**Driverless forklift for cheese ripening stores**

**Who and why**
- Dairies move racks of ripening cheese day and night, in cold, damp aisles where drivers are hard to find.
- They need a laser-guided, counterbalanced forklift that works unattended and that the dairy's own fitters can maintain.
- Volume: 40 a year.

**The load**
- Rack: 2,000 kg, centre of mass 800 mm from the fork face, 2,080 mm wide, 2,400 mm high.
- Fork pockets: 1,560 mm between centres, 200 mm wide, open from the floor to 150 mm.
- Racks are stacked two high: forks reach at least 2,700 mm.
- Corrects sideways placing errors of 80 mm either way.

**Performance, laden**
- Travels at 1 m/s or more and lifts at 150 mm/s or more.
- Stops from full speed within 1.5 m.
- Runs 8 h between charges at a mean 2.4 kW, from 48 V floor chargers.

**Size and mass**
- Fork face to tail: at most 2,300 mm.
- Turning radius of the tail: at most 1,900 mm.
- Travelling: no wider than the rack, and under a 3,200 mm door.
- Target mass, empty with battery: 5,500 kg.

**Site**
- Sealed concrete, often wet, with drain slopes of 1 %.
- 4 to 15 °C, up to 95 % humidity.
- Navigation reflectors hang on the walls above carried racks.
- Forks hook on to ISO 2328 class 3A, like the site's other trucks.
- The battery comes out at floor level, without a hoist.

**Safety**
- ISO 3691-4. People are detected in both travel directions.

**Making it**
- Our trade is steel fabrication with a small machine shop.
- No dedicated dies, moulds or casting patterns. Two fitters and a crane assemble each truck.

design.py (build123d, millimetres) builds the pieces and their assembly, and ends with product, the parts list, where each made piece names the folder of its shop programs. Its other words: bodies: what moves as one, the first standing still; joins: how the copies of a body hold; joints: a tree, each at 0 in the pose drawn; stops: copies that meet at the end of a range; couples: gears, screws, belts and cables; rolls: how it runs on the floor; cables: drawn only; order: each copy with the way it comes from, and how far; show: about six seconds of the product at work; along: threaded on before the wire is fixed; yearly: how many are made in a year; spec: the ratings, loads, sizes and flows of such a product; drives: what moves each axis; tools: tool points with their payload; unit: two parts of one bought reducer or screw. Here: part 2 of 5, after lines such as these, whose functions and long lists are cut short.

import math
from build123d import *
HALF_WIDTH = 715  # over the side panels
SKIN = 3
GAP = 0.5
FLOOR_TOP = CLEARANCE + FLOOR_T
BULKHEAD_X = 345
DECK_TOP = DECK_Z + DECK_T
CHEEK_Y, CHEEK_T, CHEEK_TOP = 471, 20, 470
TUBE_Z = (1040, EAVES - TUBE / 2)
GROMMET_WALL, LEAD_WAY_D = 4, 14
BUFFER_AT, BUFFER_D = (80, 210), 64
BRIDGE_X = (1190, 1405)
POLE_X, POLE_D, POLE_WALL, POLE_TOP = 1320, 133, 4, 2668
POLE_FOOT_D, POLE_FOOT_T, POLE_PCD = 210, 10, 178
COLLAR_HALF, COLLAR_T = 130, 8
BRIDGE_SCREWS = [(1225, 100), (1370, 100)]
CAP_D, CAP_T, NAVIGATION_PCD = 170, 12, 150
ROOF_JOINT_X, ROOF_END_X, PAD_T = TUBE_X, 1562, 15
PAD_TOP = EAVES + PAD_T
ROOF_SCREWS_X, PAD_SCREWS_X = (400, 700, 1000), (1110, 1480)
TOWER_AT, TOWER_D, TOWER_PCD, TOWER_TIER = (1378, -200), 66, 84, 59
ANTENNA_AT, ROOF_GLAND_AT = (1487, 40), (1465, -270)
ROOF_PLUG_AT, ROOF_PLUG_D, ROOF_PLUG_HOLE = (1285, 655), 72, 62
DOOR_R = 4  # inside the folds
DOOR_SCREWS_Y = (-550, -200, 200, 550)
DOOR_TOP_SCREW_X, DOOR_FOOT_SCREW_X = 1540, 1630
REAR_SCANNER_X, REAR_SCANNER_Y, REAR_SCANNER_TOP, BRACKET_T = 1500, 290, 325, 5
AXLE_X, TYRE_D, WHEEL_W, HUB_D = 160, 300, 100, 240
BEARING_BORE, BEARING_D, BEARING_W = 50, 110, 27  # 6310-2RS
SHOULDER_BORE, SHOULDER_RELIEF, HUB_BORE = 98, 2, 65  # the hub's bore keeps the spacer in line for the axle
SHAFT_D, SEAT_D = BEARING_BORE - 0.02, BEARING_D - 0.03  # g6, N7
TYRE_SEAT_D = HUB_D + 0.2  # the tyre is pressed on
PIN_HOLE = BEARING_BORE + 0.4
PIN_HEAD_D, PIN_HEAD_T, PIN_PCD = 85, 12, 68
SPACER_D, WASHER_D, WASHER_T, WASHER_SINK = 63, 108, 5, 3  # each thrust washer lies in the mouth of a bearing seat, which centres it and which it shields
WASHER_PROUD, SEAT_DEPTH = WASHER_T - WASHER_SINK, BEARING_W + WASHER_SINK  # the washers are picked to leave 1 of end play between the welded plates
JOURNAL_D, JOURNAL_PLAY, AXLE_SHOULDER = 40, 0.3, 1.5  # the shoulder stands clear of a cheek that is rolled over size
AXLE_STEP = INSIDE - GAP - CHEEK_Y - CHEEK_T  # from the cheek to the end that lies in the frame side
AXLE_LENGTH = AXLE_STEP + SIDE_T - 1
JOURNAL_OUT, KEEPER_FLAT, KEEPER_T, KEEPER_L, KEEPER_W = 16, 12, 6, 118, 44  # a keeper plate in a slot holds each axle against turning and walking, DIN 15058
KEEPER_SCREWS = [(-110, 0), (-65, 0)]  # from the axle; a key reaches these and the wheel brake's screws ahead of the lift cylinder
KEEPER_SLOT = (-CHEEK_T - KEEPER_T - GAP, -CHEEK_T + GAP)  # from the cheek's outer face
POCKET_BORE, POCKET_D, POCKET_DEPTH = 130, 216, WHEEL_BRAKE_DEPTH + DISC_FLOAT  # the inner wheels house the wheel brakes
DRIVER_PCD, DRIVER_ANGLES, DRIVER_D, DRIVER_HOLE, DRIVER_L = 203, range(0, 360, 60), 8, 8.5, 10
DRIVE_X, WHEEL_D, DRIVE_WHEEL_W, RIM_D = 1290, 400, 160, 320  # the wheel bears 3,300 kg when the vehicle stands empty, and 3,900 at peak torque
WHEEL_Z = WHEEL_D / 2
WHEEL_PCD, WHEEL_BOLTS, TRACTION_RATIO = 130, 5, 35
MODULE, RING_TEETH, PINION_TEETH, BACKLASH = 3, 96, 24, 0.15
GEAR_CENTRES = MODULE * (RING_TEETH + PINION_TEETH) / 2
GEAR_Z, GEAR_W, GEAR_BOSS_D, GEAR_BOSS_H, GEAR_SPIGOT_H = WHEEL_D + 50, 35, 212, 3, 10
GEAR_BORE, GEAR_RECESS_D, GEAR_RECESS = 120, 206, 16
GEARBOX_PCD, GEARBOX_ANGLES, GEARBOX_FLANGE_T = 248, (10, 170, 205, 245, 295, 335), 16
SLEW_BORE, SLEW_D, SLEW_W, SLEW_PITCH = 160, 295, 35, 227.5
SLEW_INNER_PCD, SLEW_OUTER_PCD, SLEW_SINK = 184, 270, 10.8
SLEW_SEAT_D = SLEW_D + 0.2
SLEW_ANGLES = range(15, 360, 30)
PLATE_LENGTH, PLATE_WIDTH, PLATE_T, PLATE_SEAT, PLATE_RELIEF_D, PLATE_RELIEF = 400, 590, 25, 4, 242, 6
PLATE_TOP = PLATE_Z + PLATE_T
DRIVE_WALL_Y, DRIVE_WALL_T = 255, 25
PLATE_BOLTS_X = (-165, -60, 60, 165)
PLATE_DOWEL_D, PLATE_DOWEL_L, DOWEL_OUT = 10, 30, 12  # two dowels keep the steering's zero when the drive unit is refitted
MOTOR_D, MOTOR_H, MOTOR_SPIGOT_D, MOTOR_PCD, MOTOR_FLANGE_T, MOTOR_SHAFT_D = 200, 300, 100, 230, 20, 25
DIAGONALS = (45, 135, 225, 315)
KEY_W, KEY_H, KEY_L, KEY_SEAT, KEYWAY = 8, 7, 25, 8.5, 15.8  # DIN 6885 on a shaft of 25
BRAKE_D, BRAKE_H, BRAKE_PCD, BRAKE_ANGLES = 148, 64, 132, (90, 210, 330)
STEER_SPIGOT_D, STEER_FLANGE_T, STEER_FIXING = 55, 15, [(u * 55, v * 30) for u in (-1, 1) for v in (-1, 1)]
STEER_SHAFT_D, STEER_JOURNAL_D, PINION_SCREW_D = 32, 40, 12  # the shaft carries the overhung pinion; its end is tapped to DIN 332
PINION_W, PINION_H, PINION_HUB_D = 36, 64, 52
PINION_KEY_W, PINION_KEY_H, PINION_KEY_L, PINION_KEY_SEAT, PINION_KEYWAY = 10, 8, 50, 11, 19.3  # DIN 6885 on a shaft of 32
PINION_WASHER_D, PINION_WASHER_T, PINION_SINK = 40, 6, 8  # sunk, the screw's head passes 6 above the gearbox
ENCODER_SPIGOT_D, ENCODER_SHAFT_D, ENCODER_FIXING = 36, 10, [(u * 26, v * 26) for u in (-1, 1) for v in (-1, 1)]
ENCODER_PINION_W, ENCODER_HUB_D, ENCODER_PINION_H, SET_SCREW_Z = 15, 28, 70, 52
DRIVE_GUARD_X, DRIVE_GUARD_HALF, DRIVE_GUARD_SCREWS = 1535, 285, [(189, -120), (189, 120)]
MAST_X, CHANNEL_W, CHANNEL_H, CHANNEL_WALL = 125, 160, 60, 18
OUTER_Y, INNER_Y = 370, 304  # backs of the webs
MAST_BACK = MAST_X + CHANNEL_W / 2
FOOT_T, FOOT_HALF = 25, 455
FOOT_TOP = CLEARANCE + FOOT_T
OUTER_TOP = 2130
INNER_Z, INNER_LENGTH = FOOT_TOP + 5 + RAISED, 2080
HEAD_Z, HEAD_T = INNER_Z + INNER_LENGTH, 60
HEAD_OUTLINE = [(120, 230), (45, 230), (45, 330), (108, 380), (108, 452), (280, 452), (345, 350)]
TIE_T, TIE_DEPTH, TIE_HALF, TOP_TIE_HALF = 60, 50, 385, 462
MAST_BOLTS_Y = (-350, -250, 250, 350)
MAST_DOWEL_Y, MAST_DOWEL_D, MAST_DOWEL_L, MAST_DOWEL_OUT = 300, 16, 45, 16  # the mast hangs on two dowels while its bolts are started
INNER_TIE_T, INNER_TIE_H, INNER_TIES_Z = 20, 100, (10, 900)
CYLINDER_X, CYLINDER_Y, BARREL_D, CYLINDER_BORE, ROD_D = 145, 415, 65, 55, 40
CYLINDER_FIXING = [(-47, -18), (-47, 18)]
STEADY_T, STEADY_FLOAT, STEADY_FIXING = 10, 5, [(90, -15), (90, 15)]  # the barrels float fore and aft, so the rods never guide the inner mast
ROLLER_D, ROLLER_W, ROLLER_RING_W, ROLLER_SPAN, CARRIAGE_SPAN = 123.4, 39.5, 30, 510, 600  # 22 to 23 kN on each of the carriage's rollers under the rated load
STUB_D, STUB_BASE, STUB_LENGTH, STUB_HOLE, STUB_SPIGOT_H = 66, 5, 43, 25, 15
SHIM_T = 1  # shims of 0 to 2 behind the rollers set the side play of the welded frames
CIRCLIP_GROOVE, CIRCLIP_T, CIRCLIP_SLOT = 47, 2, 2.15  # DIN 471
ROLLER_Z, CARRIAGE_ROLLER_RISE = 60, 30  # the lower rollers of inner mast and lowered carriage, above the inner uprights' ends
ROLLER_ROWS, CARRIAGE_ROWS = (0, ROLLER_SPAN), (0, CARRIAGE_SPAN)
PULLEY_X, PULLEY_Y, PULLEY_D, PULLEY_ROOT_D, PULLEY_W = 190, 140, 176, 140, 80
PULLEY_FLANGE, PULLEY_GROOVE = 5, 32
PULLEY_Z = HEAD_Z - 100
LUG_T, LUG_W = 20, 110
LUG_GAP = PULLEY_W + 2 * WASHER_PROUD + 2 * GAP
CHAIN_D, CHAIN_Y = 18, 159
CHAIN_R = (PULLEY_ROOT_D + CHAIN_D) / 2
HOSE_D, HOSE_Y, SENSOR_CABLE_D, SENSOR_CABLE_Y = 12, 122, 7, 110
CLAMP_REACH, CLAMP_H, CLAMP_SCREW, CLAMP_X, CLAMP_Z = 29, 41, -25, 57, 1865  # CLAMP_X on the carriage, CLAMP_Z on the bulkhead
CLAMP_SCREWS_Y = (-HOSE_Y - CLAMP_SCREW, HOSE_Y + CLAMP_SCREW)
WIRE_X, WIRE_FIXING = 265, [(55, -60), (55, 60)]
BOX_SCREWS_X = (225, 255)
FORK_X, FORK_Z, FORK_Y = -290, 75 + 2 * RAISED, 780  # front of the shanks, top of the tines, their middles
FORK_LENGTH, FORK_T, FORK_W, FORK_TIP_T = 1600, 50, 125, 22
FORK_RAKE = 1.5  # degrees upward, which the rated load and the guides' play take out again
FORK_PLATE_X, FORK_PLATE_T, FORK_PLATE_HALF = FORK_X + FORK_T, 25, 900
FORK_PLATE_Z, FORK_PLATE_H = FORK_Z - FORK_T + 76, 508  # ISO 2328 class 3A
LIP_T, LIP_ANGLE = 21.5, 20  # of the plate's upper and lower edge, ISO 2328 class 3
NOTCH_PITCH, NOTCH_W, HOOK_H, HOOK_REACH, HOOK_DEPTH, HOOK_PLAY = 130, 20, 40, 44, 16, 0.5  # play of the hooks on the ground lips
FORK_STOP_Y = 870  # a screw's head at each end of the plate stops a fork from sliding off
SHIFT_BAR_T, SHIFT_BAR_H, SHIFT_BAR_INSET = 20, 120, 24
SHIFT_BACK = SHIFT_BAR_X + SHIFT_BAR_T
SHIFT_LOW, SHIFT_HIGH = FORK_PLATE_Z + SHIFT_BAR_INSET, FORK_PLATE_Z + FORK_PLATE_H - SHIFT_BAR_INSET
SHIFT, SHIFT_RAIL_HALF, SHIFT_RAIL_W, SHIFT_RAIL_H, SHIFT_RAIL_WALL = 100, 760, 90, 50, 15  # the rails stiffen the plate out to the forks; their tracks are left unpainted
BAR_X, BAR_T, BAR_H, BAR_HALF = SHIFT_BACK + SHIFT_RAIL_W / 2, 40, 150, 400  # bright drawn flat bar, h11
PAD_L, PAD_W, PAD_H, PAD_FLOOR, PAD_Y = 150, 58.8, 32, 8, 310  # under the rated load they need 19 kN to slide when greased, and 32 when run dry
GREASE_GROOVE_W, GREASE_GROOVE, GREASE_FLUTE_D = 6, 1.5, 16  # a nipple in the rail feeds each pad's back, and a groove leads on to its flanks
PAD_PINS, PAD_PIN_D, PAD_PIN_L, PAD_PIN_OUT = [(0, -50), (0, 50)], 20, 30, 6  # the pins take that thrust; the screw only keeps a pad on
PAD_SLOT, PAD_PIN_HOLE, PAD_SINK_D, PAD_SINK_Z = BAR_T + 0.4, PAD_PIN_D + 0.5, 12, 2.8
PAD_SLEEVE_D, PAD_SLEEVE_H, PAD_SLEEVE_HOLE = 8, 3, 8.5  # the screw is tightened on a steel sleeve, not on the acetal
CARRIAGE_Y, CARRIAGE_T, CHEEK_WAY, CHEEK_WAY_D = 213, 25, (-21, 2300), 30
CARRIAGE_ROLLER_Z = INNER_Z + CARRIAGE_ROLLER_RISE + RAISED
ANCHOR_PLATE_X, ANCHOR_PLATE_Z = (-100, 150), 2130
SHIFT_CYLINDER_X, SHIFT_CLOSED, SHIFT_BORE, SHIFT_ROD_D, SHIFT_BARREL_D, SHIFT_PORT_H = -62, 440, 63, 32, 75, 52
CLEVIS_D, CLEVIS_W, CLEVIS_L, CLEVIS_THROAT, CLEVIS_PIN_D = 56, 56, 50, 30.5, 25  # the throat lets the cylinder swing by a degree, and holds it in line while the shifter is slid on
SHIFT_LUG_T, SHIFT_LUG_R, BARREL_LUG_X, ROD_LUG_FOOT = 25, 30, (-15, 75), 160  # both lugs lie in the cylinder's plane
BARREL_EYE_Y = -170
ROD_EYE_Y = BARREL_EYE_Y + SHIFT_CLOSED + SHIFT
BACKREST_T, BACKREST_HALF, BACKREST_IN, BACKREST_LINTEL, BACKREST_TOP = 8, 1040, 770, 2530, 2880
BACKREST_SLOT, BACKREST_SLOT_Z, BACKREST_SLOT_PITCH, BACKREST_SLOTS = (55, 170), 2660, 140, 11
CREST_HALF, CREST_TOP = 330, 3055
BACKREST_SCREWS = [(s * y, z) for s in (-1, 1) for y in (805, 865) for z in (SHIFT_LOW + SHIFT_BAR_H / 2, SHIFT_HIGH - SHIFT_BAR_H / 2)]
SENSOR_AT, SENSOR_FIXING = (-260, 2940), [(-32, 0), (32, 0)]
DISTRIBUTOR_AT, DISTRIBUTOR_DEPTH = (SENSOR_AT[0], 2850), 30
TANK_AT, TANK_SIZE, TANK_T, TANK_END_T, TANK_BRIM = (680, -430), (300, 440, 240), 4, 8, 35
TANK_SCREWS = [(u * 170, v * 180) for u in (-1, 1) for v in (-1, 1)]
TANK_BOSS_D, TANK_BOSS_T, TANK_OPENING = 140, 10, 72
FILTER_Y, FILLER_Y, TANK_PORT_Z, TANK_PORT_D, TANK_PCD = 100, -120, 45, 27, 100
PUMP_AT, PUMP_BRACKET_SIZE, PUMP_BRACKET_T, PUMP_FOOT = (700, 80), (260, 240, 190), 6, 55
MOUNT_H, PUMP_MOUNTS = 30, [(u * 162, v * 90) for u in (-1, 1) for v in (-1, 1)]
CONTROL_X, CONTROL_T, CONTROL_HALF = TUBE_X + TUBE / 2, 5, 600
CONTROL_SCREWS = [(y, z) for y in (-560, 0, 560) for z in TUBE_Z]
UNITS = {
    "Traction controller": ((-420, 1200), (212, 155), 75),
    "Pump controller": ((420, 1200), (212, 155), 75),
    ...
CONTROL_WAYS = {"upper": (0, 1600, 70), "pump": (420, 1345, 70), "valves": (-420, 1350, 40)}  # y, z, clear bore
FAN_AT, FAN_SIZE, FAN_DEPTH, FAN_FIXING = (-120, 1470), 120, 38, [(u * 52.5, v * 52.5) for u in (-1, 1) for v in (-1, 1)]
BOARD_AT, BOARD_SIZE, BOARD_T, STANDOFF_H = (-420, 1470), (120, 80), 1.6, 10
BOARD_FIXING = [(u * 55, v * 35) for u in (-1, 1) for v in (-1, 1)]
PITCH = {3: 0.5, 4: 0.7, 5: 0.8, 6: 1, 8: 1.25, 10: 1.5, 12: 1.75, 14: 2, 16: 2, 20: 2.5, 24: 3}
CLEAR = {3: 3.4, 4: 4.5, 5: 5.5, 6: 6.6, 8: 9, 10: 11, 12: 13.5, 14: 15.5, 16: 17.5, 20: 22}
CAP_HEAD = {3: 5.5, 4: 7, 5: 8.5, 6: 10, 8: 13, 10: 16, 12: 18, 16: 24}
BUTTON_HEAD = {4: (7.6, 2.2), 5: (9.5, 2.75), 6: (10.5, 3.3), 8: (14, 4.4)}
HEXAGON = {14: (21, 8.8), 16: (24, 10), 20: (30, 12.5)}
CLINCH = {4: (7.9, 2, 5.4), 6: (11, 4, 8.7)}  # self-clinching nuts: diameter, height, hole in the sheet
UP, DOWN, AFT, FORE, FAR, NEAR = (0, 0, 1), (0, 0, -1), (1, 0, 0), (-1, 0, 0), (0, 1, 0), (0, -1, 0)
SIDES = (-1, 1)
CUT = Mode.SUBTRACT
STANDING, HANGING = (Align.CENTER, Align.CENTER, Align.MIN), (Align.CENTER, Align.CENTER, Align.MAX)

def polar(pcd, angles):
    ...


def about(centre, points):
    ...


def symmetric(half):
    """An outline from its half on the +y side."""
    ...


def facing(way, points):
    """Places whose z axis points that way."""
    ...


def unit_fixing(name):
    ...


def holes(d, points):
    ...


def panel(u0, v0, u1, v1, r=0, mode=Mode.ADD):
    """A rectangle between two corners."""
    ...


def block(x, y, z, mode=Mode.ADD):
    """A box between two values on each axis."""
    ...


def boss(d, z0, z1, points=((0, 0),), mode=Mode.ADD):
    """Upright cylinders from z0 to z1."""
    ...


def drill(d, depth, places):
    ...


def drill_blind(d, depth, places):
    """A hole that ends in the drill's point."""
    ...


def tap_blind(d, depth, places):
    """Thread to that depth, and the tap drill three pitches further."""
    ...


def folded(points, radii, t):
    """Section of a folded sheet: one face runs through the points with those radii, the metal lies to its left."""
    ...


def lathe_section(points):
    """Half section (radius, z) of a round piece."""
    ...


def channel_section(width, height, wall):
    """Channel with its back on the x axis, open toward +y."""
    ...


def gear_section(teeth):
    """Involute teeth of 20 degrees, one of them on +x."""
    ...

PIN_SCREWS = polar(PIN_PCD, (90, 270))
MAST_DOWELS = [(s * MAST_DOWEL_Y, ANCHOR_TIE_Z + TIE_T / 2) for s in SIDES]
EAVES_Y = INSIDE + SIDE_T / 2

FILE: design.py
def make_scanner_deck():
    """Stiff rear roof that keeps the pole upright."""
    with BuildPart() as deck:
        with BuildSketch():
            panel(ROOF_JOINT_X + 1, -HALF_WIDTH + GAP, ROOF_END_X, HALF_WIDTH - GAP, 8)
            holes(CLEAR[6], [(x, s * EAVES_Y) for x in PAD_SCREWS_X for s in SIDES] + [(DOOR_TOP_SCREW_X, y) for y in DOOR_SCREWS_Y])
            holes(60, [(POLE_X, 0)])
            holes(25, [TOWER_AT])
            holes(ROOF_PLUG_HOLE, symmetric([ROOF_PLUG_AT]))
            holes(16, [ANTENNA_AT, ROOF_GLAND_AT])
            holes(8, about((POLE_X, 0), polar(POLE_PCD, DIAGONALS)))
            holes(5, about(TOWER_AT, polar(TOWER_PCD, DIAGONALS)))
        extrude(amount=PAD_T)
    return deck.part


def make_pole():
    with BuildPart() as pole:
        with BuildSketch():
            Circle(POLE_D / 2)
            Circle(POLE_D / 2 - POLE_WALL, mode=CUT)
        extrude(amount=POLE_TOP - PAD_TOP - POLE_FOOT_T)
    return pole.part


def make_pole_foot():
    with BuildPart() as foot:
        with BuildSketch():
            Circle(POLE_FOOT_D / 2)
            Circle(30, mode=CUT)
            holes(CLEAR[8], polar(POLE_PCD, DIAGONALS))
        extrude(amount=POLE_FOOT_T)
    return foot.part


def make_pole_collar():
    with BuildPart() as collar:
        with BuildSketch():
            panel(BRIDGE_X[0] + 4 - POLE_X, -COLLAR_HALF, BRIDGE_X[1] - 4 - POLE_X, COLLAR_HALF, 15)
            Circle(POLE_D / 2 + 0.05, mode=CUT)
            holes(8, [(x - POLE_X, s * y) for x, y in BRIDGE_SCREWS for s in SIDES])
        extrude(amount=COLLAR_T)
    return collar.part


def make_pole_cap():
    with BuildPart() as cap:
        with BuildSketch():
            Circle(CAP_D / 2)
            Circle(25, mode=CUT)
            holes(6, polar(NAVIGATION_PCD, BRAKE_ANGLES))
        extrude(amount=CAP_T)
    return cap.part


# ---------------------------------------------------------------- wheels and drive


def bearing_housing(outside, width):
    """Half section of a wheel or pulley with a 6310 pressed into each side; outside: its rim from z = 0 up."""
    seat, shoulder, relief = SEAT_D / 2, SHOULDER_BORE / 2, SEAT_DEPTH + SHOULDER_RELIEF
    bore = [(HUB_BORE / 2, relief), (shoulder, relief), (shoulder, SEAT_DEPTH), (seat, SEAT_DEPTH), (seat, 1), (seat + 1, 0)]
    return lathe_section([*outside, *[(r, width - z) for r, z in reversed(bore)], *bore])


def make_wheel_hub():
    r = TYRE_SEAT_D / 2
    with BuildPart() as hub:
        revolve(bearing_housing([(r - 1.5, 0), (r, 1.5), (r, WHEEL_W - 1.5), (r - 1.5, WHEEL_W)], WHEEL_W), Axis.Z)
    return hub.part


def make_braked_hub():
    with BuildPart() as hub:
        add(make_wheel_hub())
        with BuildSketch():
            Circle(POCKET_D / 2)
            Circle(POCKET_BORE / 2, mode=CUT)
        extrude(amount=POCKET_DEPTH, mode=CUT)
        drill_blind(DRIVER_HOLE, DRIVER_L + 2, facing(DOWN, [(x, y, POCKET_DEPTH) for x, y in polar(DRIVER_PCD, DRIVER_ANGLES)]))
    return hub.part


def bearing_spacer(width):
    with BuildPart() as spacer:
        with BuildSketch():
            Circle(SPACER_D / 2)
            Circle(BEARING_BORE / 2 + 0.5, mode=CUT)
        extrude(amount=width - 2 * SEAT_DEPTH)
    return spacer.part


def make_wheel_spacer():
    return bearing_spacer(WHEEL_W)


def make_thrust_washer():
    """Its back lies on z = 0, and its boss touches only the bearing's inner ring."""
    bore, boss_r, rim = PIN_HOLE / 2, SPACER_D / 2, WASHER_D / 2
    with BuildPart() as washer:
        revolve(lathe_section([(bore + 1, 0), (rim, 0), (rim, WASHER_T - 1), (boss_r, WASHER_T - 1), (boss_r, WASHER_T), (bore + 1, WASHER_T), (bore, WASHER_T - 1), (bore, 1)]), Axis.Z)
    return washer.part


def make_wheel_axle(slot=True):
    """The cheek's outer face is z = 0, and the keeper holds the axle both ways. It is drawn out sideways by the thread in its end."""
    r, journal, end, tip = SHAFT_D / 2, (JOURNAL_D - JOURNAL_PLAY) / 2, (BEARING_BORE - JOURNAL_PLAY) / 2, -CHEEK_T - JOURNAL_OUT
    with BuildPart() as axle:
        revolve(lathe_section([(0, tip), (journal - 3, tip), (journal, tip + 3), (journal, AXLE_SHOULDER), (r - 2, AXLE_SHOULDER), (r, AXLE_SHOULDER + 2),
                               (r, AXLE_STEP - 1), (end, AXLE_STEP), (end, AXLE_LENGTH - 1), (end - 1, AXLE_LENGTH), (0, AXLE_LENGTH)]), Axis.Z)
        if slot:
            block((-JOURNAL_D, -KEEPER_FLAT), (-JOURNAL_D, JOURNAL_D), KEEPER_SLOT, CUT)
        tap_blind(12, 20, facing(UP, [(0, 0, AXLE_LENGTH)]))
    return axle.part


def make_axle_keeper():
    """Origin on the axle."""
    with BuildPart() as keeper:
        with BuildSketch():
            panel(-KEEPER_FLAT - KEEPER_L, -KEEPER_W / 2, -KEEPER_FLAT - 0.3, KEEPER_W / 2, 3)
            holes(CLEAR[8], KEEPER_SCREWS)
        extrude(amount=KEEPER_T)
    return keeper.part


PLATE_BOLTS = [(x, s * (DRIVE_WALL_Y + DRIVE_WALL_T / 2)) for x in PLATE_BOLTS_X for s in SIDES]
PLATE_DOWELS = [(0, s * (DRIVE_WALL_Y + DRIVE_WALL_T / 2)) for s in SIDES]
STEER_AT, ENCODER_AT = (0, -GEAR_CENTRES), (0, GEAR_CENTRES)


def make_drive_plate():
    with BuildPart() as plate:
        with BuildSketch():
            RectangleRounded(PLATE_LENGTH, PLATE_WIDTH, 20)
            Circle(MOTOR_SPIGOT_D / 2, mode=CUT)
            holes(STEER_SPIGOT_D, [STEER_AT])
            holes(ENCODER_SPIGOT_D, [ENCODER_AT])
            holes(CLEAR[12], PLATE_BOLTS)
            holes(PLATE_DOWEL_D + 0.2, PLATE_DOWELS)
            holes(6, DRIVE_GUARD_SCREWS)
            holes(10, polar(SLEW_OUTER_PCD, SLEW_ANGLES) + polar(MOTOR_PCD, DIAGONALS))
            holes(8, about(STEER_AT, STEER_FIXING))
            holes(5, about(ENCODER_AT, ENCODER_FIXING))
        extrude(amount=PLATE_T)
        boss(SLEW_SEAT_D, 0, PLATE_SEAT, mode=CUT)  # seat of the bearing's outer ring
        boss(PLATE_RELIEF_D, 0, PLATE_RELIEF, mode=CUT)
    return plate.part


def make_drive_guard():
    """Hangs from the drive plate, between the scanner's slot and the wheel and gears."""
    top, low = PLATE_TOP + SKIN, FLOOR_TOP + 7
    with BuildPart() as guard:
        extrude(Plane.XZ * folded([(DRIVE_GUARD_X, low), (DRIVE_GUARD_X, top), (DRIVE_X + DRIVE_GUARD_SCREWS[0][0] - 11, top)], DOOR_R + SKIN, SKIN), amount=DRIVE_GUARD_HALF, both=True)
        block((DRIVE_GUARD_X - SKIN, DRIVE_GUARD_X), (REAR_SCANNER_Y - 125, DRIVE_GUARD_HALF), (low, REAR_SCANNER_TOP + 8), CUT)
        boss(CLEAR[6], PLATE_TOP, top, about((DRIVE_X, 0), DRIVE_GUARD_SCREWS), CUT)
    return guard.part


def make_ring_gear():
    top = GEAR_W + GEAR_BOSS_H
    with BuildPart() as gear:
        extrude(gear_section(RING_TEETH), amount=GEAR_W, dir=UP)
        boss(GEAR_BOSS_D, GEAR_W, top)
        boss(SLEW_BORE - 0.03, top, top + GEAR_SPIGOT_H)
        chamfer(gear.edges().group_by(Axis.Z)[-1], 1)
        boss(GEAR_BORE, 0, top + GEAR_SPIGOT_H, mode=CUT)
        boss(GEAR_RECESS_D, 0, GEAR_RECESS, mode=CUT)  # centres the gearbox and hides the screw heads
        boss(CLEAR[10], 0, top, polar(SLEW_INNER_PCD, SLEW_ANGLES), CUT)
        boss(12, 0, GEAR_W, polar(GEARBOX_PCD, GEARBOX_ANGLES), CUT)
    return gear.part


def make_steering_pinion():
    with BuildPart() as pinion:
        extrude(gear_section(PINION_TEETH), amount=PINION_W, dir=UP)
        boss(PINION_HUB_D, PINION_W, PINION_H)
        boss(STEER_SHAFT_D, 0, PINION_H, mode=CUT)
        boss(PINION_WASHER_D + 2, 0, PINION_SINK, mode=CUT)
        block((0, PINION_KEYWAY), (-PINION_KEY_W / 2, PINION_KEY_W / 2), (0, PINION_H), CUT)
    return pinion.part


def make_pinion_washer():
    with BuildPart() as washer:
        with BuildSketch():
            Circle(PINION_WASHER_D / 2)
            Circle(CLEAR[PINION_SCREW_D] / 2, mode=CUT)
        extrude(amount=PINION_WASHER_T)
    return washer.part


def make_encoder_pinion():
    with BuildPart() as pinion:
        extrude(gear_section(PINION_TEETH), amount=ENCODER_PINION_W, dir=UP)
        boss(ENCODER_HUB_D, ENCODER_PINION_W, ENCODER_PINION_H)
        boss(ENCODER_SHAFT_D, 0, ENCODER_PINION_H, mode=CUT)
        drill(5, ENCODER_HUB_D / 2, facing(AFT, [(ENCODER_HUB_D / 2, 0, SET_SCREW_Z)]))
    return pinion.part


# ---------------------------------------------------------------- mast


def upright(length):
    with BuildPart() as channel:
        extrude(channel_section(CHANNEL_W, CHANNEL_H, CHANNEL_WALL), amount=length, dir=UP)
    return channel.part


def make_outer_upright():
    return upright(OUTER_TOP - FOOT_TOP)


def make_inner_upright():
    with BuildPart() as channel:
        add(upright(INNER_LENGTH))
        drill(STUB_HOLE, CHANNEL_WALL, facing(NEAR, [(0, 0, ROLLER_Z + z) for z in ROLLER_ROWS]))
    return channel.part


CYLINDERS = [(CYLINDER_X, s * CYLINDER_Y) for s in SIDES]
TIE_X = BULKHEAD_X - TIE_DEPTH


def make_mast_foot():
    gap = INNER_Y - 12  # the carriage and its lower rollers come down between the toes
    with BuildPart() as foot:
        with BuildSketch() as plan:
            Polygon(*symmetric([(MAST_BACK + 30, gap), (30, gap), (30, FOOT_HALF), (BULKHEAD_X, FOOT_HALF)]), align=None)
            fillet(plan.vertices(), 15)
            holes(12, [point for at in CYLINDERS for point in about(at, CYLINDER_FIXING)])
        extrude(amount=FOOT_T)
    return foot.part


def tie_section(back):
    """Plan of a tie that bridges the outer uprights behind the chains; back: its outer corners."""
    leg = OUTER_Y - CHANNEL_H + 2
    with BuildSketch() as plan:
        Polygon(*symmetric([(TIE_X, leg - 25), (TIE_X - 25, leg), (MAST_BACK, leg), *back]), align=None)
    return plan.sketch


def bolted_tie(ears):
    with BuildPart() as tie:
        with BuildSketch():
            add(tie_section([(MAST_BACK, TIE_HALF), (BULKHEAD_X, TIE_HALF)]))
            for y in ears:
                panel(PULLEY_X + CHAIN_R - 28, y - 22, TIE_X + 15, y + 22, 10)
                holes(CLEAR[20], [(PULLEY_X + CHAIN_R, y)])
        extrude(amount=TIE_T)
        tap_blind(20, 35, facing(AFT, [(BULKHEAD_X, y, TIE_T / 2) for y in MAST_BOLTS_Y]))
        if ears:
            drill_blind(MAST_DOWEL_D, MAST_DOWEL_L - MAST_DOWEL_OUT + 3, facing(AFT, [(BULKHEAD_X, y, TIE_T / 2) for y, z in MAST_DOWELS]))
            tap_blind(6, 14, facing(UP, [(x, y, TIE_T) for x, y in about((WIRE_X, 0), WIRE_FIXING)]))
            tap_blind(6, 14, facing(FORE, [(TIE_X, y, TIE_T / 2) for y in CLAMP_SCREWS_Y]))
    return tie.part


def make_lower_tie():
    return bolted_tie(())


def make_anchor_tie():
    return bolted_tie((-CHAIN_Y, CHAIN_Y))


def make_top_tie():
    with BuildPart() as tie:
        extrude(tie_section([(MAST_BACK, TOP_TIE_HALF), (TIE_X - 20, TOP_TIE_HALF), (BULKHEAD_X, OUTER_Y - 40)]), amount=TIE_T, dir=UP)
        tap_blind(8, 14, facing(UP, [(x, y, TIE_T) for at in CYLINDERS for x, y in about(at, STEADY_FIXING)]))
        tap_blind(8, 16, facing(NEAR, [(x, -TOP_TIE_HALF, TIE_T / 3) for x in BOX_SCREWS_X]))
    return tie.part


def make_cylinder_steady():
    with BuildPart() as steady:
        with BuildSketch():
            SlotCenterToCenter(2 * STEADY_FLOAT, BARREL_D + 22)
            panel(0, -30, STEADY_FIXING[0][0] + 18, 30, 8)
            SlotCenterToCenter(2 * STEADY_FLOAT, BARREL_D + 2, mode=CUT)
            holes(CLEAR[8], STEADY_FIXING)
        extrude(amount=STEADY_T)
    return steady.part


def make_inner_tie():
    with BuildPart() as tie:
        block((0, INNER_TIE_T), (-INNER_Y + 10, INNER_Y - 10), (0, INNER_TIE_H))
    return tie.part


def make_mast_head():
    with BuildPart() as head:
        with BuildSketch() as plan:
            Polygon(*symmetric(HEAD_OUTLINE), align=None)
            fillet(plan.vertices().filter_by(lambda corner: abs(corner.Y) > INNER_Y), 30)
            holes(CLEAR[16], CYLINDERS)
        extrude(amount=HEAD_T)
        tap_blind(6, 16, facing(DOWN, [(WIRE_X, 0, 0)]))
    return head.part


def make_pulley_lug():
    with BuildPart() as lug:
        with BuildSketch():
            Circle(LUG_W / 2)
            panel(-LUG_W / 2, 0, LUG_W / 2, HEAD_Z - PULLEY_Z)
            holes(PIN_HOLE, [(0, 0)])
            holes(8, PIN_SCREWS)
        extrude(amount=LUG_T)
    return lug.part


PULLEY_GROOVES = (PULLEY_FLANGE, PULLEY_W - PULLEY_FLANGE - PULLEY_GROOVE)


def make_chain_pulley():
    """One groove carries the leaf chain, the other a hose and a cable."""
    r, root = PULLEY_D / 2, PULLEY_ROOT_D / 2
    grooves = [point for z in PULLEY_GROOVES for point in ((r, z), (root, z), (root, z + PULLEY_GROOVE), (r, z + PULLEY_GROOVE))]
    with BuildPart() as pulley:
        revolve(bearing_housing([(r - 1.5, 0), (r, 1.5), *grooves, (r, PULLEY_W - 1.5), (r - 1.5, PULLEY_W)], PULLEY_W), Axis.Z)
    return pulley.part


def make_pulley_spacer():
    return bearing_spacer(PULLEY_W)


PULLEY_PIN_LENGTH = LUG_GAP + 2 * LUG_T - 1


def make_pulley_pin():
    """The head bears on z = 0 and the shank points down."""
    r, head, length = SHAFT_D / 2, PIN_HEAD_D / 2, PULLEY_PIN_LENGTH
    with BuildPart() as pin:
        revolve(lathe_section([(0, -length), (r - 3, -length), (r, 3 - length), (r, 0), (head, 0), (head, PIN_HEAD_T - 1), (head - 1, PIN_HEAD_T), (0, PIN_HEAD_T)]), Axis.Z)
        boss(CLEAR[8], 0, PIN_HEAD_T, PIN_SCREWS, CUT)
    return pin.part


CIRCLIP_Z = STUB_BASE + 2 * SHIM_T + ROLLER_RING_W


def make_roller_stub():
    """Its spigot places it in a drilled hole for welding."""
    r, groove, spigot = SHAFT_D / 2, CIRCLIP_GROOVE / 2, (STUB_HOLE - 0.1) / 2
    with BuildPart() as stub:
        revolve(lathe_section([(0, -STUB_SPIGOT_H), (spigot - 1, -STUB_SPIGOT_H), (spigot, 1 - STUB_SPIGOT_H), (spigot, 0), (STUB_D / 2, 0), (STUB_D / 2, STUB_BASE), (r, STUB_BASE), (r, CIRCLIP_Z), (groove, CIRCLIP_Z), (groove, CIRCLIP_Z + CIRCLIP_SLOT),
                               (r, CIRCLIP_Z + CIRCLIP_SLOT), (r, STUB_LENGTH - 1), (r - 1, STUB_LENGTH), (0, STUB_LENGTH)]), Axis.Z)
    return stub.part


# ---------------------------------------------------------------- carriage, side shifter and forks

CHAIN_ENDS = [(PULLEY_X - CHAIN_R, s * CHAIN_Y) for s in SIDES]


def make_carriage_cheek():
    front, step, back = BAR_X + BAR_T / 2, SHIFT_BACK + SHIFT_RAIL_W + 5, MAST_X + 60
    low, high = CARRIAGE_ROLLER_Z - 55, CARRIAGE_ROLLER_Z + CARRIAGE_SPAN + 55
    clear = SHIFT_RAIL_H + 5  # of the rails and the shift cylinder
    with BuildPart() as cheek:
        with BuildSketch() as outline:
            Polygon((front, SHIFT_LOW + clear), (step, SHIFT_LOW + clear), (step, SHIFT_LOW), (40, low), (back, low), (back, high), (BARREL_LUG_X[0] - 8, high),
                    (BARREL_LUG_X[0] - 8, SHIFT_HIGH - clear), (front, SHIFT_HIGH - clear), align=None)
            fillet(outline.vertices().group_by(Axis.X)[2], 12)
            holes(CHEEK_WAY_D + 2 * GROMMET_WALL, [CHEEK_WAY])
            holes(STUB_HOLE, [(MAST_X, CARRIAGE_ROLLER_Z + z) for z in CARRIAGE_ROWS])
        extrude(amount=CARRIAGE_T)
    return cheek.part


def make_carriage_bar():
    """The edge that carries the pads lies on z = 0."""
    with BuildPart() as bar:
        block((-BAR_T / 2, BAR_T / 2), (-BAR_HALF, BAR_HALF), (-BAR_H, 0))
        tap_blind(6, 12, facing(UP, [(0, s * PAD_Y, 0) for s in SIDES]))
        drill_blind(PAD_PIN_D, PAD_PIN_L - PAD_PIN_OUT + 1, facing(UP, [(x, s * PAD_Y + y, 0) for s in SIDES for x, y in PAD_PINS]))
    return bar.part


def make_anchor_plate():
    with BuildPart() as plate:
        with BuildSketch():
            panel(ANCHOR_PLATE_X[0], -CARRIAGE_Y, ANCHOR_PLATE_X[1], CARRIAGE_Y)
            holes(CLEAR[20], CHAIN_ENDS)
            holes(6, [(CLAMP_X, y) for y in CLAMP_SCREWS_Y])
        extrude(amount=CARRIAGE_T)
    return plate.part


def make_slide_pad():
    with BuildPart() as pad:
        block((-PAD_W / 2, PAD_W / 2), (-PAD_L / 2, PAD_L / 2), (PAD_FLOOR - PAD_H, PAD_FLOOR))
        block((-PAD_SLOT / 2, PAD_SLOT / 2), (-PAD_L / 2, PAD_L / 2), (PAD_FLOOR - PAD_H, 0), CUT)
        boss(PAD_PIN_HOLE, 0, PAD_FLOOR, PAD_PINS, CUT)
        boss(PAD_SLEEVE_HOLE, 0, PAD_FLOOR, mode=CUT)
        boss(PAD_SINK_D, PAD_SINK_Z, PAD_FLOOR, mode=CUT)
        block((-PAD_W / 2, PAD_W / 2), (-GREASE_GROOVE_W / 2, GREASE_GROOVE_W / 2), (PAD_FLOOR - GREASE_GROOVE, PAD_FLOOR), CUT)
        boss(GREASE_FLUTE_D, PAD_FLOOR - PAD_H, PAD_FLOOR, [(s * (PAD_W / 2 + GREASE_FLUTE_D / 2 - GREASE_GROOVE), 0) for s in SIDES], CUT)
    return pad.part


def make_barrel_lug():
    """Bridges both cheeks; its ear takes the barrel's clevis."""
    (front, back), x, y, r = BARREL_LUG_X, SHIFT_CYLINDER_X, BARREL_EYE_Y, SHIFT_LUG_R
    with BuildPart() as lug:
        with BuildSketch() as plan:
            Polygon((back, -CARRIAGE_Y), (back, CARRIAGE_Y), (front, CARRIAGE_Y), (front, y + r), (x - r, y + r), (x - r, y - r), (front - 20, -CARRIAGE_Y), align=None)
            fillet(plan.vertices().group_by(Axis.X)[0], 6)
            fillet(plan.vertices().sort_by_distance((front, y + r, 0))[0], 8)
            holes(CLEVIS_PIN_D, [(x, y)])
        extrude(amount=SHIFT_LUG_T)
    return lug.part


def make_rod_lug():
    """Lies on the upper rail; its ear takes the rod's clevis."""
    front, back, x, y, r = SHIFT_BACK + 10, SHIFT_BACK + SHIFT_RAIL_W, SHIFT_CYLINDER_X, ROD_EYE_Y, SHIFT_LUG_R
    with BuildPart() as lug:
        with BuildSketch() as plan:
            Polygon((front, y - r), (x + r, y - r), (x + r, y + r), (back, y - r + ROD_LUG_FOOT), (front, y - r + ROD_LUG_FOOT), align=None)
            fillet(plan.vertices().group_by(Axis.X)[-1], 6)
            holes(CLEVIS_PIN_D, [(x, y)])
        extrude(amount=SHIFT_LUG_T)
    return lug.part


FORK_PLATE_TOP = FORK_PLATE_Z + FORK_PLATE_H
LIP_SLOPE = math.tan(math.radians(LIP_ANGLE))


def make_fork_plate(lips=True):
    top, bevel = FORK_PLATE_TOP, (FORK_PLATE_T - LIP_T) / LIP_SLOPE
    with BuildPart() as plate:
        with BuildSketch():
            panel(-FORK_PLATE_HALF, FORK_PLATE_Z, FORK_PLATE_HALF, top, 6)
            for s in SIDES:
                panel(s * 40, SHIFT_LOW + SHIFT_BAR_H - 12, s * (FORK_Y - 70), SHIFT_HIGH - SHIFT_BAR_H + 12, 30, CUT)
                for k in range(4):  # notches for the forks' lock pins
                    with Locations((s * (FORK_Y - k * NOTCH_PITCH), top)):
                        Rectangle(NOTCH_W, 28, mode=CUT)
        extrude(amount=FORK_PLATE_T)
        if lips:
            with BuildSketch(Plane.YZ):
                for edge, inward in ((top, -bevel), (FORK_PLATE_Z, bevel)):
                    Polygon(*[(edge, LIP_T), (edge, FORK_PLATE_T), (edge + inward, FORK_PLATE_T)][::1 if inward < 0 else -1], align=None)
            extrude(amount=FORK_PLATE_HALF, both=True, mode=CUT)
            tap_blind(10, 22, facing(FAR, [(s * FORK_STOP_Y, top, LIP_T / 2) for s in SIDES]))
    return plate.part

def make_shift_bar():
    with BuildPart() as bar:
        block((0, SHIFT_BAR_T), (10 - FORK_PLATE_HALF, FORK_PLATE_HALF - 10), (-SHIFT_BAR_H / 2, SHIFT_BAR_H / 2))
        drill(12, SHIFT_BAR_T, facing(AFT, [(SHIFT_BAR_T, y, 0) for y, z in BACKREST_SCREWS if z < FORK_PLATE_Z + FORK_PLATE_H / 2]))
    return bar.part


def make_shift_rail():
    with BuildPart() as rail:
        extrude(Plane.YZ * channel_section(SHIFT_RAIL_W, SHIFT_RAIL_H, SHIFT_RAIL_WALL), amount=SHIFT_RAIL_HALF, both=True)
        boss(6, 0, SHIFT_RAIL_WALL, [(s * PAD_Y, 0) for s in SIDES], CUT)  # for the grease nipples
    return rail.part


def make_backrest():
    half = [(BACKREST_IN, BACKREST_LINTEL), (BACKREST_IN, SHIFT_LOW), (BACKREST_HALF, SHIFT_LOW), (BACKREST_HALF, BACKREST_TOP), (CREST_HALF, BACKREST_TOP), (CREST_HALF, CREST_TOP)]
    with BuildPart() as rest:
        with BuildSketch() as outline:
            Polygon(*half, *[(-y, z) for y, z in reversed(half)], align=None)
            fillet(outline.vertices(), 20)
            with Locations((0, BACKREST_SLOT_Z)), GridLocations(BACKREST_SLOT_PITCH, 0, BACKREST_SLOTS, 1):
                RectangleRounded(*BACKREST_SLOT, 15, mode=CUT)
            holes(CLEAR[12], BACKREST_SCREWS)
            holes(25, [SENSOR_AT])
            holes(5, about(SENSOR_AT, SENSOR_FIXING) + about(DISTRIBUTOR_AT, SENSOR_FIXING))
        extrude(amount=BACKREST_T)
    return rest.part


LOCK_X = FORK_T + LIP_T / 2
HOOK_Z = FORK_PLATE_TOP - FORK_Z
TINE = Plane.XZ.rotated((0, FORK_RAKE, 0))
TIP_SENSOR = (60, 40, 14)


def on_tine(x, z):
    """A point of the raked tine, from its place on a level one."""
    point = TINE.from_local_coords((x, z))
    return point.X, point.Z


def tip_sensor(mode=Mode.ADD):
    long, wide, high = TIP_SENSOR
    with BuildSketch(TINE) as side:
        panel(-FORK_LENGTH, (-FORK_TIP_T - high) / 2, long - FORK_LENGTH, (high - FORK_TIP_T) / 2)
    extrude(side.sketch, amount=wide / 2, both=True, mode=mode)


def make_fork():
    """Bought forging with an upset heel and welded hooks, ISO 2330; origin in the heel."""
    low, lip, back = FORK_PLATE_Z - FORK_Z - HOOK_PLAY, FORK_T + LIP_T + HOOK_PLAY, FORK_T + HOOK_REACH
    flank = lip + HOOK_DEPTH * LIP_SLOPE
    with BuildPart() as fork:
        with BuildSketch(Plane.XZ) as profile:
            Polygon((0, 0), on_tine(-FORK_LENGTH, 0), on_tine(-FORK_LENGTH, -FORK_TIP_T), on_tine(-0.55 * FORK_LENGTH, -FORK_T), (FORK_T, -FORK_T), (FORK_T, low - 25), (back, low - 15),
                    (back, low + HOOK_DEPTH), (flank, low + HOOK_DEPTH), (lip, low), (FORK_T, low), (FORK_T, HOOK_Z), (lip, HOOK_Z), (flank, HOOK_Z - HOOK_DEPTH), (back, HOOK_Z - HOOK_DEPTH),
                    (back, HOOK_Z + HOOK_H), (15, HOOK_Z + HOOK_H), (0, HOOK_Z + HOOK_H - 15), align=None)
            fillet(profile.vertices().sort_by_distance((0, 0, 0))[0], 25)
            fillet(profile.vertices().sort_by_distance((FORK_T, -FORK_T, 0))[0], 40)
        extrude(amount=FORK_W / 2, both=True)
        boss(24, HOOK_Z, HOOK_Z + HOOK_H, [(LOCK_X, 0)], CUT)
        tip_sensor(CUT)
    return fork.part


def make_fork_tip_sensor():
    """Its lead runs inside the fork, to a socket on top of the shank."""
    with BuildPart() as sensor:
        tip_sensor()
    return sensor.part


# ---------------------------------------------------------------- tank, pump bracket and control plate


def make_tank_base():
    with BuildPart() as base:
        with BuildSketch():
            RectangleRounded(TANK_SIZE[0] + 2 * TANK_BRIM, TANK_SIZE[1] + 20, 10)
            holes(CLEAR[8], TANK_SCREWS)
        extrude(amount=TANK_T)
    return base.part


TANK_R = 5
TANK_TOP = DECK_TOP + TANK_T + TANK_SIZE[2]


def make_tank_shell():
    half, high = TANK_SIZE[0] / 2, TANK_SIZE[2]
    with BuildPart() as shell:
        extrude(Plane.XZ * folded([(half, 0), (half, high), (-half, high), (-half, 0)], TANK_R + TANK_T, TANK_T), amount=TANK_SIZE[1] / 2, both=True)
        boss(TANK_OPENING, high - TANK_T, high, [(0, FILTER_Y), (0, FILLER_Y)], CUT)
    return shell.part


def make_tank_boss():
    """Welded on top, so that no screw of filter or filler passes into the tank."""
    with BuildPart() as ring:
        with BuildSketch():
            Circle(TANK_BOSS_D / 2)
            Circle(TANK_OPENING / 2, mode=CUT)
            holes(6, polar(TANK_PCD, DIAGONALS))
        extrude(amount=TANK_BOSS_T)
    return ring.part


def make_tank_end():
    half = TANK_SIZE[0] / 2 - TANK_T
    with BuildPart() as end:
        with BuildSketch() as outline:
            panel(-half, 0, half, TANK_SIZE[2] - TANK_T)
            fillet(outline.vertices().group_by(Axis.Y)[-1], TANK_R)
            holes(TANK_PORT_D, [(0, TANK_PORT_Z)])  # M27 x 2
        extrude(amount=TANK_END_T)
    return end.part


def make_pump_bracket():
    half, high, t = PUMP_BRACKET_SIZE[0] / 2, PUMP_BRACKET_SIZE[2], PUMP_BRACKET_T
    with BuildPart() as bracket:
        section = folded([(half + PUMP_FOOT + 5, t), (half, t), (half, high), (-half, high), (-half, t), (-half - PUMP_FOOT - 5, t)], [8, 8 + t, 8 + t, 8], t)
        extrude(Plane.XZ * section, amount=PUMP_BRACKET_SIZE[1] / 2, both=True)
        boss(140, high - t, high, mode=CUT)
        boss(CLEAR[10], high - t, high, polar(MOTOR_PCD, DIAGONALS), CUT)
        boss(CLEAR[8], 0, t, PUMP_MOUNTS, CUT)
    return bracket.part


def make_control_plate():
    with BuildPart() as plate:
        with BuildSketch():
            panel(-CONTROL_HALF, TUBE_Z[0] - 16, CONTROL_HALF, TUBE_Z[1] + 16, 10)
            with Locations(*CONTROL_SCREWS):
                SlotOverall(CLEAR[6] + 5, CLEAR[6], rotation=90, mode=CUT)  # the welded tubes stray in height
            holes(5, [point for name, unit in UNITS.items() for point in about(unit[0], unit_fixing(name))])
            holes(FAN_SIZE - 6, [FAN_AT])
            for y, z, d in CONTROL_WAYS.values():
                holes(d + 2 * GROMMET_WALL, [(y, z)])
            holes(4, about(FAN_AT, FAN_FIXING))
            holes(3, about(BOARD_AT, BOARD_FIXING))
        extrude(amount=CONTROL_T)
    return plate.part


def make_valve_board():
    with BuildPart() as board:
        with BuildSketch():
            Rectangle(*BOARD_SIZE)
            holes(3.2, BOARD_FIXING)
        extrude(amount=BOARD_T)
    return board.part


# ---------------------------------------------------------------- standard parts


def shank(d, length):
    """A screw's shank below z = 0, with its lead-in."""
    revolve(lathe_section([(0, 0), (0, -length), (d / 2 - 0.4 * PITCH[d], -length), (d / 2, 0.4 * PITCH[d] - length), (d / 2, 0)]), Axis.Z)


def hexagon(flats):
    with BuildSketch() as section:
        RegularPolygon(flats / 2, 6, major_radius=False)
    return section.sketch


def make_screw(standard, d, length):
    with BuildPart() as screw:
        shank(d, length)
        if standard == "ISO4017":
            extrude(hexagon(HEXAGON[d][0]), amount=HEXAGON[d][1])
        elif standard == "ISO4762":
            boss(CAP_HEAD[d], 0, d)
            extrude(Pos(0, 0, d) * hexagon(0.8 * d), amount=-d / 2, mode=CUT)
        elif standard == "ISO7380":
            head, high = BUTTON_HEAD[d]
            revolve(lathe_section([(0, 0), (head / 2, 0), (head / 2, 0.15 * high), (0.4 * head, 0.65 * high), (0.22 * head, high), (0, high)]), Axis.Z)
            extrude(Pos(0, 0, high) * hexagon(0.6 * d), amount=-high / 2, mode=CUT)
        elif standard == "ISO4026":
            extrude(hexagon(d / 2), amount=-d / 2, mode=CUT)
    return screw.part


def make_nut(d, flats, height):
    with BuildPart() as nut:
        extrude(hexagon(flats), amount=height)
        boss(d, 0, height, mode=CUT)
    return nut.part


def make_washer(bore, outside, t):
    with BuildPart() as washer:
        boss(outside, 0, t)
        boss(bore, 0, t, mode=CUT)
    return washer.part


def make_lock_nut():
    with BuildPart() as nut:
        extrude(hexagon(16), amount=8.4)
        boss(15, 8.4, 11.4)
        boss(10, 0, 11.4, mode=CUT)
    return nut.part


def make_clinch_nut(d):
    body, high, neck = CLINCH[d]
    with BuildPart() as nut:
        boss(body, 0, high)
        boss(neck, -0.9, 0)
        boss(d, -0.9, high, mode=CUT)
    return nut.part


def make_spring_pin():
    with BuildPart() as pin:
        boss(PAD_PIN_D + 0.04, PAD_PIN_OUT - PAD_PIN_L, PAD_PIN_OUT)
        chamfer(pin.edges().filter_by(GeomType.CIRCLE), 1.5)
        boss(PAD_PIN_D - 8, -PAD_PIN_L, PAD_PIN_OUT, mode=CUT)
        block((0, PAD_PIN_D), (-1.5, 1.5), (-PAD_PIN_L, PAD_PIN_OUT), CUT)
    return pin.part


def make_dowel(d, length):
    with BuildPart() as dowel:
        boss(d + 0.02, 0, length)  # m6
        chamfer(dowel.edges().filter_by(GeomType.CIRCLE), 0.1 * d)
    return dowel.part


PIN_GROOVE, PIN_CLIP_T = 23.9, 1.2  # DIN 471


def make_clevis_pin():
    """The head bears on z = 0 and the shank points down."""
    r, groove, clip = (CLEVIS_PIN_D - 0.1) / 2, PIN_GROOVE / 2, -CLEVIS_W - GAP
    with BuildPart() as pin:
        revolve(lathe_section([(0, clip - 8), (r - 2, clip - 8), (r, clip - 6), (r, clip - PIN_CLIP_T - 0.1), (groove, clip - PIN_CLIP_T - 0.1), (groove, clip), (r, clip), (r, 0), (18, 0), (18, 6), (0, 6)]), Axis.Z)
    return pin.part


def make_grease_nipple():
    with BuildPart() as nipple:
        shank(6, 5.5)
        extrude(hexagon(7), amount=3)
        revolve(lathe_section([(0, 3), (2.4, 3), (2.4, 6), (3.25, 7.5), (2, 10.5), (0, 10.5)]), Axis.Z)
    return nipple.part


def make_roof_plug():
    with BuildPart() as plug:
        revolve(lathe_section([(0, -12), (ROOF_PLUG_HOLE / 2 + 0.3, -12), (ROOF_PLUG_HOLE / 2 + 0.3, 0), (ROOF_PLUG_D / 2, 0), (ROOF_PLUG_D / 2 - 4, 4), (0, 5)]), Axis.Z)
    return plug.part


def make_eye_bolt():
    with BuildPart() as bolt:
        shank(6, 13)
        boss(20, 0, 5)
        with Locations(Location((0, 0, 18.5), (90, 0, 0))):
            Torus(14, 3.5)
    return bolt.part


def make_line_clamp():
    """Holds a hose and a cable side by side, both along y."""
    with BuildPart() as clamp:
        block((CLAMP_SCREW - 8, HOSE_D), (-10, 10), (0, CLAMP_H))
        for d, u in ((HOSE_D, 0), (SENSOR_CABLE_D, SENSOR_CABLE_Y - HOSE_Y)):
            drill(d, 20, facing(FAR, [(u, 10, CLAMP_REACH)]))
        boss(CLEAR[6], 0, CLAMP_H, [(CLAMP_SCREW, 0)], CUT)
    return clamp.part


def make_key(length, width=KEY_W, height=KEY_H):
    with BuildPart() as key:
        with BuildSketch():
            SlotOverall(length, width)
        extrude(amount=height)
        chamfer(key.faces().sort_by(Axis.Z)[0].edges() + key.faces().sort_by(Axis.Z)[-1].edges(), 0.3)
    return key.part


def key_place(z, seat=KEY_SEAT):
    """In an upright shaft, toward +x."""
    return Plane((seat, 0, z), x_dir=UP, z_dir=AFT)


def key_seat(z, length, width=KEY_W, height=KEY_H, seat=KEY_SEAT):
    with BuildSketch(key_place(z, seat)) as slot:
        SlotOverall(length, width)
    extrude(slot.sketch, amount=height, dir=AFT, mode=CUT)


def make_circlip(groove=CIRCLIP_GROOVE, t=CIRCLIP_T):
    inner = groove / 2
    with BuildPart() as clip:
        with BuildSketch():
            with Locations((0, 1)):
                Circle(inner + 4.1)
            panel(-8, -inner - 6, 8, -inner + 3)
            Circle(inner, mode=CUT)
            panel(-3, -inner - 7, 3, 0, mode=CUT)
            holes(2.5, [(s * 5.5, -inner - 3) for s in SIDES])
        extrude(amount=t)
    return clip.part


def inner_race(outside, width):
    """Inner ring of a sealed bearing, with its row of balls as one ridge."""
    r, mid = outside / 2, width / 2
    with BuildPart() as ring:
        revolve(lathe_section([(BEARING_BORE / 2, 1), (BEARING_BORE / 2 + 1, 0), (r, 0), (r, mid - 7), (r + 7, mid), (r, mid + 7), (r, width), (BEARING_BORE / 2 + 1, width), (BEARING_BORE / 2, width - 1)]), Axis.Z)
    return ring.part


def race_track(outside, width):
    r, mid = outside / 2 + 0.03, width / 2
    return [(r, mid + 7.02), (r + 7.02, mid), (r, mid - 7.02)]


def make_bearing_inner_ring():
    return inner_race(72, BEARING_W)


def make_bearing_outer_ring():
    r = BEARING_D / 2
    with BuildPart() as ring:
        revolve(lathe_section([(36.03, 0), (r - 1.5, 0), (r, 1.5), (r, BEARING_W - 1.5), (r - 1.5, BEARING_W), (36.03, BEARING_W), *race_track(72, BEARING_W)]), Axis.Z)
    return ring.part


def make_roller_inner_ring():
    return inner_race(72, ROLLER_RING_W)


def make_guide_roller():
    """Its rim overhangs the circlip and guides the mast sideways against the web."""
    r, top = ROLLER_D / 2, ROLLER_W + 2
    with BuildPart() as roller:
        revolve(lathe_section([(36.03, 2), (r - 3, 2), (r, 5), (r, top - 3), (r - 3, top), (42, top), (42, ROLLER_RING_W), (36.03, ROLLER_RING_W), *race_track(72, ROLLER_RING_W)]), Axis.Z)
    return roller.part


def tyre(bore, outside, width):
    with BuildPart() as band:
        revolve(lathe_section([(bore / 2, 0), (bore / 2 + 8, 0), (outside / 2 - 3, 4), (outside / 2, 8), (outside / 2, width - 8), (outside / 2 - 3, width - 4), (bore / 2 + 8, width), (bore / 2, width)]), Axis.Z)
    return band.part


def make_load_tyre():
    return tyre(TYRE_SEAT_D - 0.08, TYRE_D, WHEEL_W)


def make_wing_screw():
    with BuildPart() as screw:
        shank(8, 20)
        Cone(8, 6.25, 10, align=STANDING)
        with BuildSketch(Plane.XZ):
            Polygon((0, 2), (7, 2), (19.5, 11), (19.5, 18), (13, 20), (0, 9), (-13, 20), (-19.5, 18), (-19.5, 11), (-7, 2), align=None)
        extrude(amount=2.2, both=True)
    return screw.part


def make_lock_pin():
    with BuildPart() as pin:
        boss(24, -28, 0)
        boss(NOTCH_W - 0.6, -HOOK_H - 11, -28)
        extrude(hexagon(27), amount=8)
        revolve(lathe_section([(0, 8), (9, 8), (9, 20), (16, 26), (16, 32), (0, 34)]), Axis.Z)
    return pin.part


def make_rubber_mount():
    with BuildPart() as mount:
        shank(8, 23)
        boss(40, 0, MOUNT_H)
        boss(8, MOUNT_H - 8, MOUNT_H, mode=CUT)
    return mount.part


def make_side_buffer():
    with BuildPart() as buffer:
        shank(8, 14)
        revolve(lathe_section([(0, 0), (BUFFER_D / 2, 0), (BUFFER_D / 2, 6), (24, 16), (12, 22), (0, 23)]), Axis.Z)
    return buffer.part


def make_standoff():
    with BuildPart() as standoff:
        boss(6.5, 0, STANDOFF_H)
        chamfer(standoff.edges().filter_by(GeomType.CIRCLE), 0.44)
        extrude(Rot(0, 0, 30) * hexagon(5.5), amount=STANDOFF_H, mode=Mode.INTERSECT)
        boss(3, STANDOFF_H - 6, STANDOFF_H, mode=CUT)
        boss(2.35, -0.75, 0)
        boss(3, -6, -0.75)
        chamfer(standoff.edges().group_by(Axis.Z)[0], 0.3)
    return standoff.part


# ---------------------------------------------------------------- bought drive parts


def make_slewing_outer_ring():
    r, mid = SLEW_PITCH / 2 + 0.25, SLEW_W / 2
    with BuildPart() as ring:
        revolve(lathe_section([(r, 0), (SLEW_D / 2, 0), (SLEW_D / 2, SLEW_W - 1.5), (SLEW_D / 2 - 1.5, SLEW_W), (r, SLEW_W), (r, mid + 10), (r + 10, mid), (r, mid - 10)]), Axis.Z)
        boss(CLEAR[10], 0, SLEW_W, polar(SLEW_OUTER_PCD, SLEW_ANGLES), CUT)
        boss(17.5, 0, SLEW_SINK, polar(SLEW_OUTER_PCD, SLEW_ANGLES), CUT)
    return ring.part


def make_slewing_inner_ring():
    r, mid = SLEW_PITCH / 2, SLEW_W / 2
    with BuildPart() as ring:
        revolve(lathe_section([(SLEW_BORE / 2, 1.5), (SLEW_BORE / 2 + 1.5, 0), (r - 0.25, 0), (r - 0.25, mid - 10), (r, mid - 10), (r + 10, mid), (r, mid + 10), (r - 0.25, mid + 10), (r - 0.25, SLEW_W), (SLEW_BORE / 2, SLEW_W)]), Axis.Z)
        boss(10, 0, SLEW_W, polar(SLEW_INNER_PCD, SLEW_ANGLES), CUT)
    return ring.part


WHEEL_AXIS = Plane((0, 0, WHEEL_Z), x_dir=AFT, z_dir=FAR)  # from the wheel's middle toward the gearbox
WHEEL_STUDS = polar(WHEEL_PCD, range(0, 360, 360 // WHEEL_BOLTS))
HUB_FACE, WHEEL_DISC_T = 5, 20
INPUT_Z, SPUR_W, LAYSHAFT_Y, SPUR_RATIO = (GEAR_Z - 37, GEAR_Z + 63), 16, 120, 5
SPUR_PINION_R, LEG_Y, ROTOR_END_Z = LAYSHAFT_Y / (SPUR_RATIO + 1), DRIVE_WHEEL_W / 2 + 15, GEAR_Z + 9


def spigot(d, length):
    """Below z = 0, with its lead-in."""
    revolve(lathe_section([(0, 0), (0, -length), (d / 2 - 1, -length), (d / 2, 1 - length), (d / 2, 0)]), Axis.Z)


def gearbox_input(play):
    low, high = INPUT_Z
    collar = low + SPUR_W + 4
    return lathe_section([(0, low - play), (SPUR_PINION_R - 0.5 + play, low - play), (SPUR_PINION_R - 0.5 + play, collar - play), (30 + play, collar - play), (30 + play, collar + 12 + play), (22.5 + play, collar + 12 + play), (22.5 + play, high), (0, high)])


def gearbox_layshaft(play):
    """Bevel pinion below, spur wheel above."""
    low, top, wheel = WHEEL_Z + 60, INPUT_Z[0] + SPUR_W, LAYSHAFT_Y - SPUR_PINION_R
    return lathe_section([(0, low - play), (13 + play, low - play), (19 + play, low + 28), (19 + play, INPUT_Z[0] - play), (wheel + play, INPUT_Z[0] - play), (wheel + play, top + play), (0, top + play)])


def gearbox_output(play):
    """Hub shaft and crown wheel."""
    crown = LAYSHAFT_Y + 14
    return lathe_section([(0, 25), (45 + play, 25), (45 + play, crown - play), (60, crown - play), (88 + play, crown + 6 - play), (70 + play, crown + 31 + play), (0, crown + 31 + play)])


def make_gearbox_housing():
    """Origin on the steering axis at the floor: flange, spur gear head and the leg beside the wheel."""
    under = GEAR_Z - GEARBOX_FLANGE_T
    with BuildPart() as housing:
        for z, half, outer in ((WHEEL_Z, 105, LEG_Y + 105), (under - 26, 55, LEG_Y + 100)):
            with BuildSketch(Plane.XY.offset(z)):
                panel(-half, LEG_Y, half, outer, 25)
        loft()
        with BuildSketch(WHEEL_AXIS.offset(LEG_Y + 1)):
            Circle(104)
        extrude(amount=108)
        with BuildSketch(WHEEL_AXIS.offset(28)):
            Circle(72)
        extrude(amount=LEG_Y - 25)
        with BuildSketch(Plane.XY.offset(under - 26)):
            panel(-108, -50, 108, LAYSHAFT_Y + 108, 100)
        extrude(amount=26)
        boss(276, under, GEAR_Z)
        boss(GEAR_RECESS_D - 0.05, GEAR_Z, GEAR_Z + 5)
        boss(100, GEAR_Z, INPUT_Z[1] - 10)
        boss(CLEAR[12], under, GEAR_Z, polar(GEARBOX_PCD, GEARBOX_ANGLES), CUT)
        revolve(gearbox_input(0.04), Axis.Z, mode=CUT)
        revolve(Pos(0, LAYSHAFT_Y) * gearbox_layshaft(0.04), Axis((0, LAYSHAFT_Y, 0), UP), mode=CUT)
        block((-12, 12), (10, 35), (INPUT_Z[0] + 1, INPUT_Z[0] + SPUR_W - 1), CUT)  # where the spur gears mesh
        revolve(WHEEL_AXIS * gearbox_output(0.04), Axis(WHEEL_AXIS.origin, FAR), mode=CUT)
    return housing.part


def make_gearbox_pinion():
    with BuildPart() as pinion:
        revolve(gearbox_input(0), Axis.Z)
        boss(MOTOR_SHAFT_D, ROTOR_END_Z - 1, INPUT_Z[1], mode=CUT)
        block((0, KEYWAY), (-KEY_W / 2, KEY_W / 2), (ROTOR_END_Z + 4, INPUT_Z[1]), CUT)
    return pinion.part


def make_gearbox_layshaft():
    with BuildPart() as shaft:
        revolve(gearbox_layshaft(0), Axis.Z)
    return shaft.part


def make_gearbox_hub():
    with BuildPart() as hub:
        revolve(gearbox_output(0), Axis.Z)
        boss(170, HUB_FACE, 25)
        boss(79.95, HUB_FACE - 15, HUB_FACE)
        boss(14, HUB_FACE, 25, WHEEL_STUDS, CUT)
    return hub.part


def make_drive_wheel():
    half, face, rim = DRIVE_WHEEL_W / 2, HUB_FACE - WHEEL_DISC_T, RIM_D / 2
    with BuildPart() as wheel:
        revolve(lathe_section([(40, face), (rim - 30, face), (rim - 17, -half), (rim, -half), (rim, half), (rim - 17, half), (rim - 30, HUB_FACE), (40, HUB_FACE)]), Axis.Z)
        boss(CLEAR[14], face, HUB_FACE, WHEEL_STUDS, CUT)
    return wheel.part


def make_drive_tyre():
    return tyre(RIM_D, WHEEL_D, DRIVE_WHEEL_W)
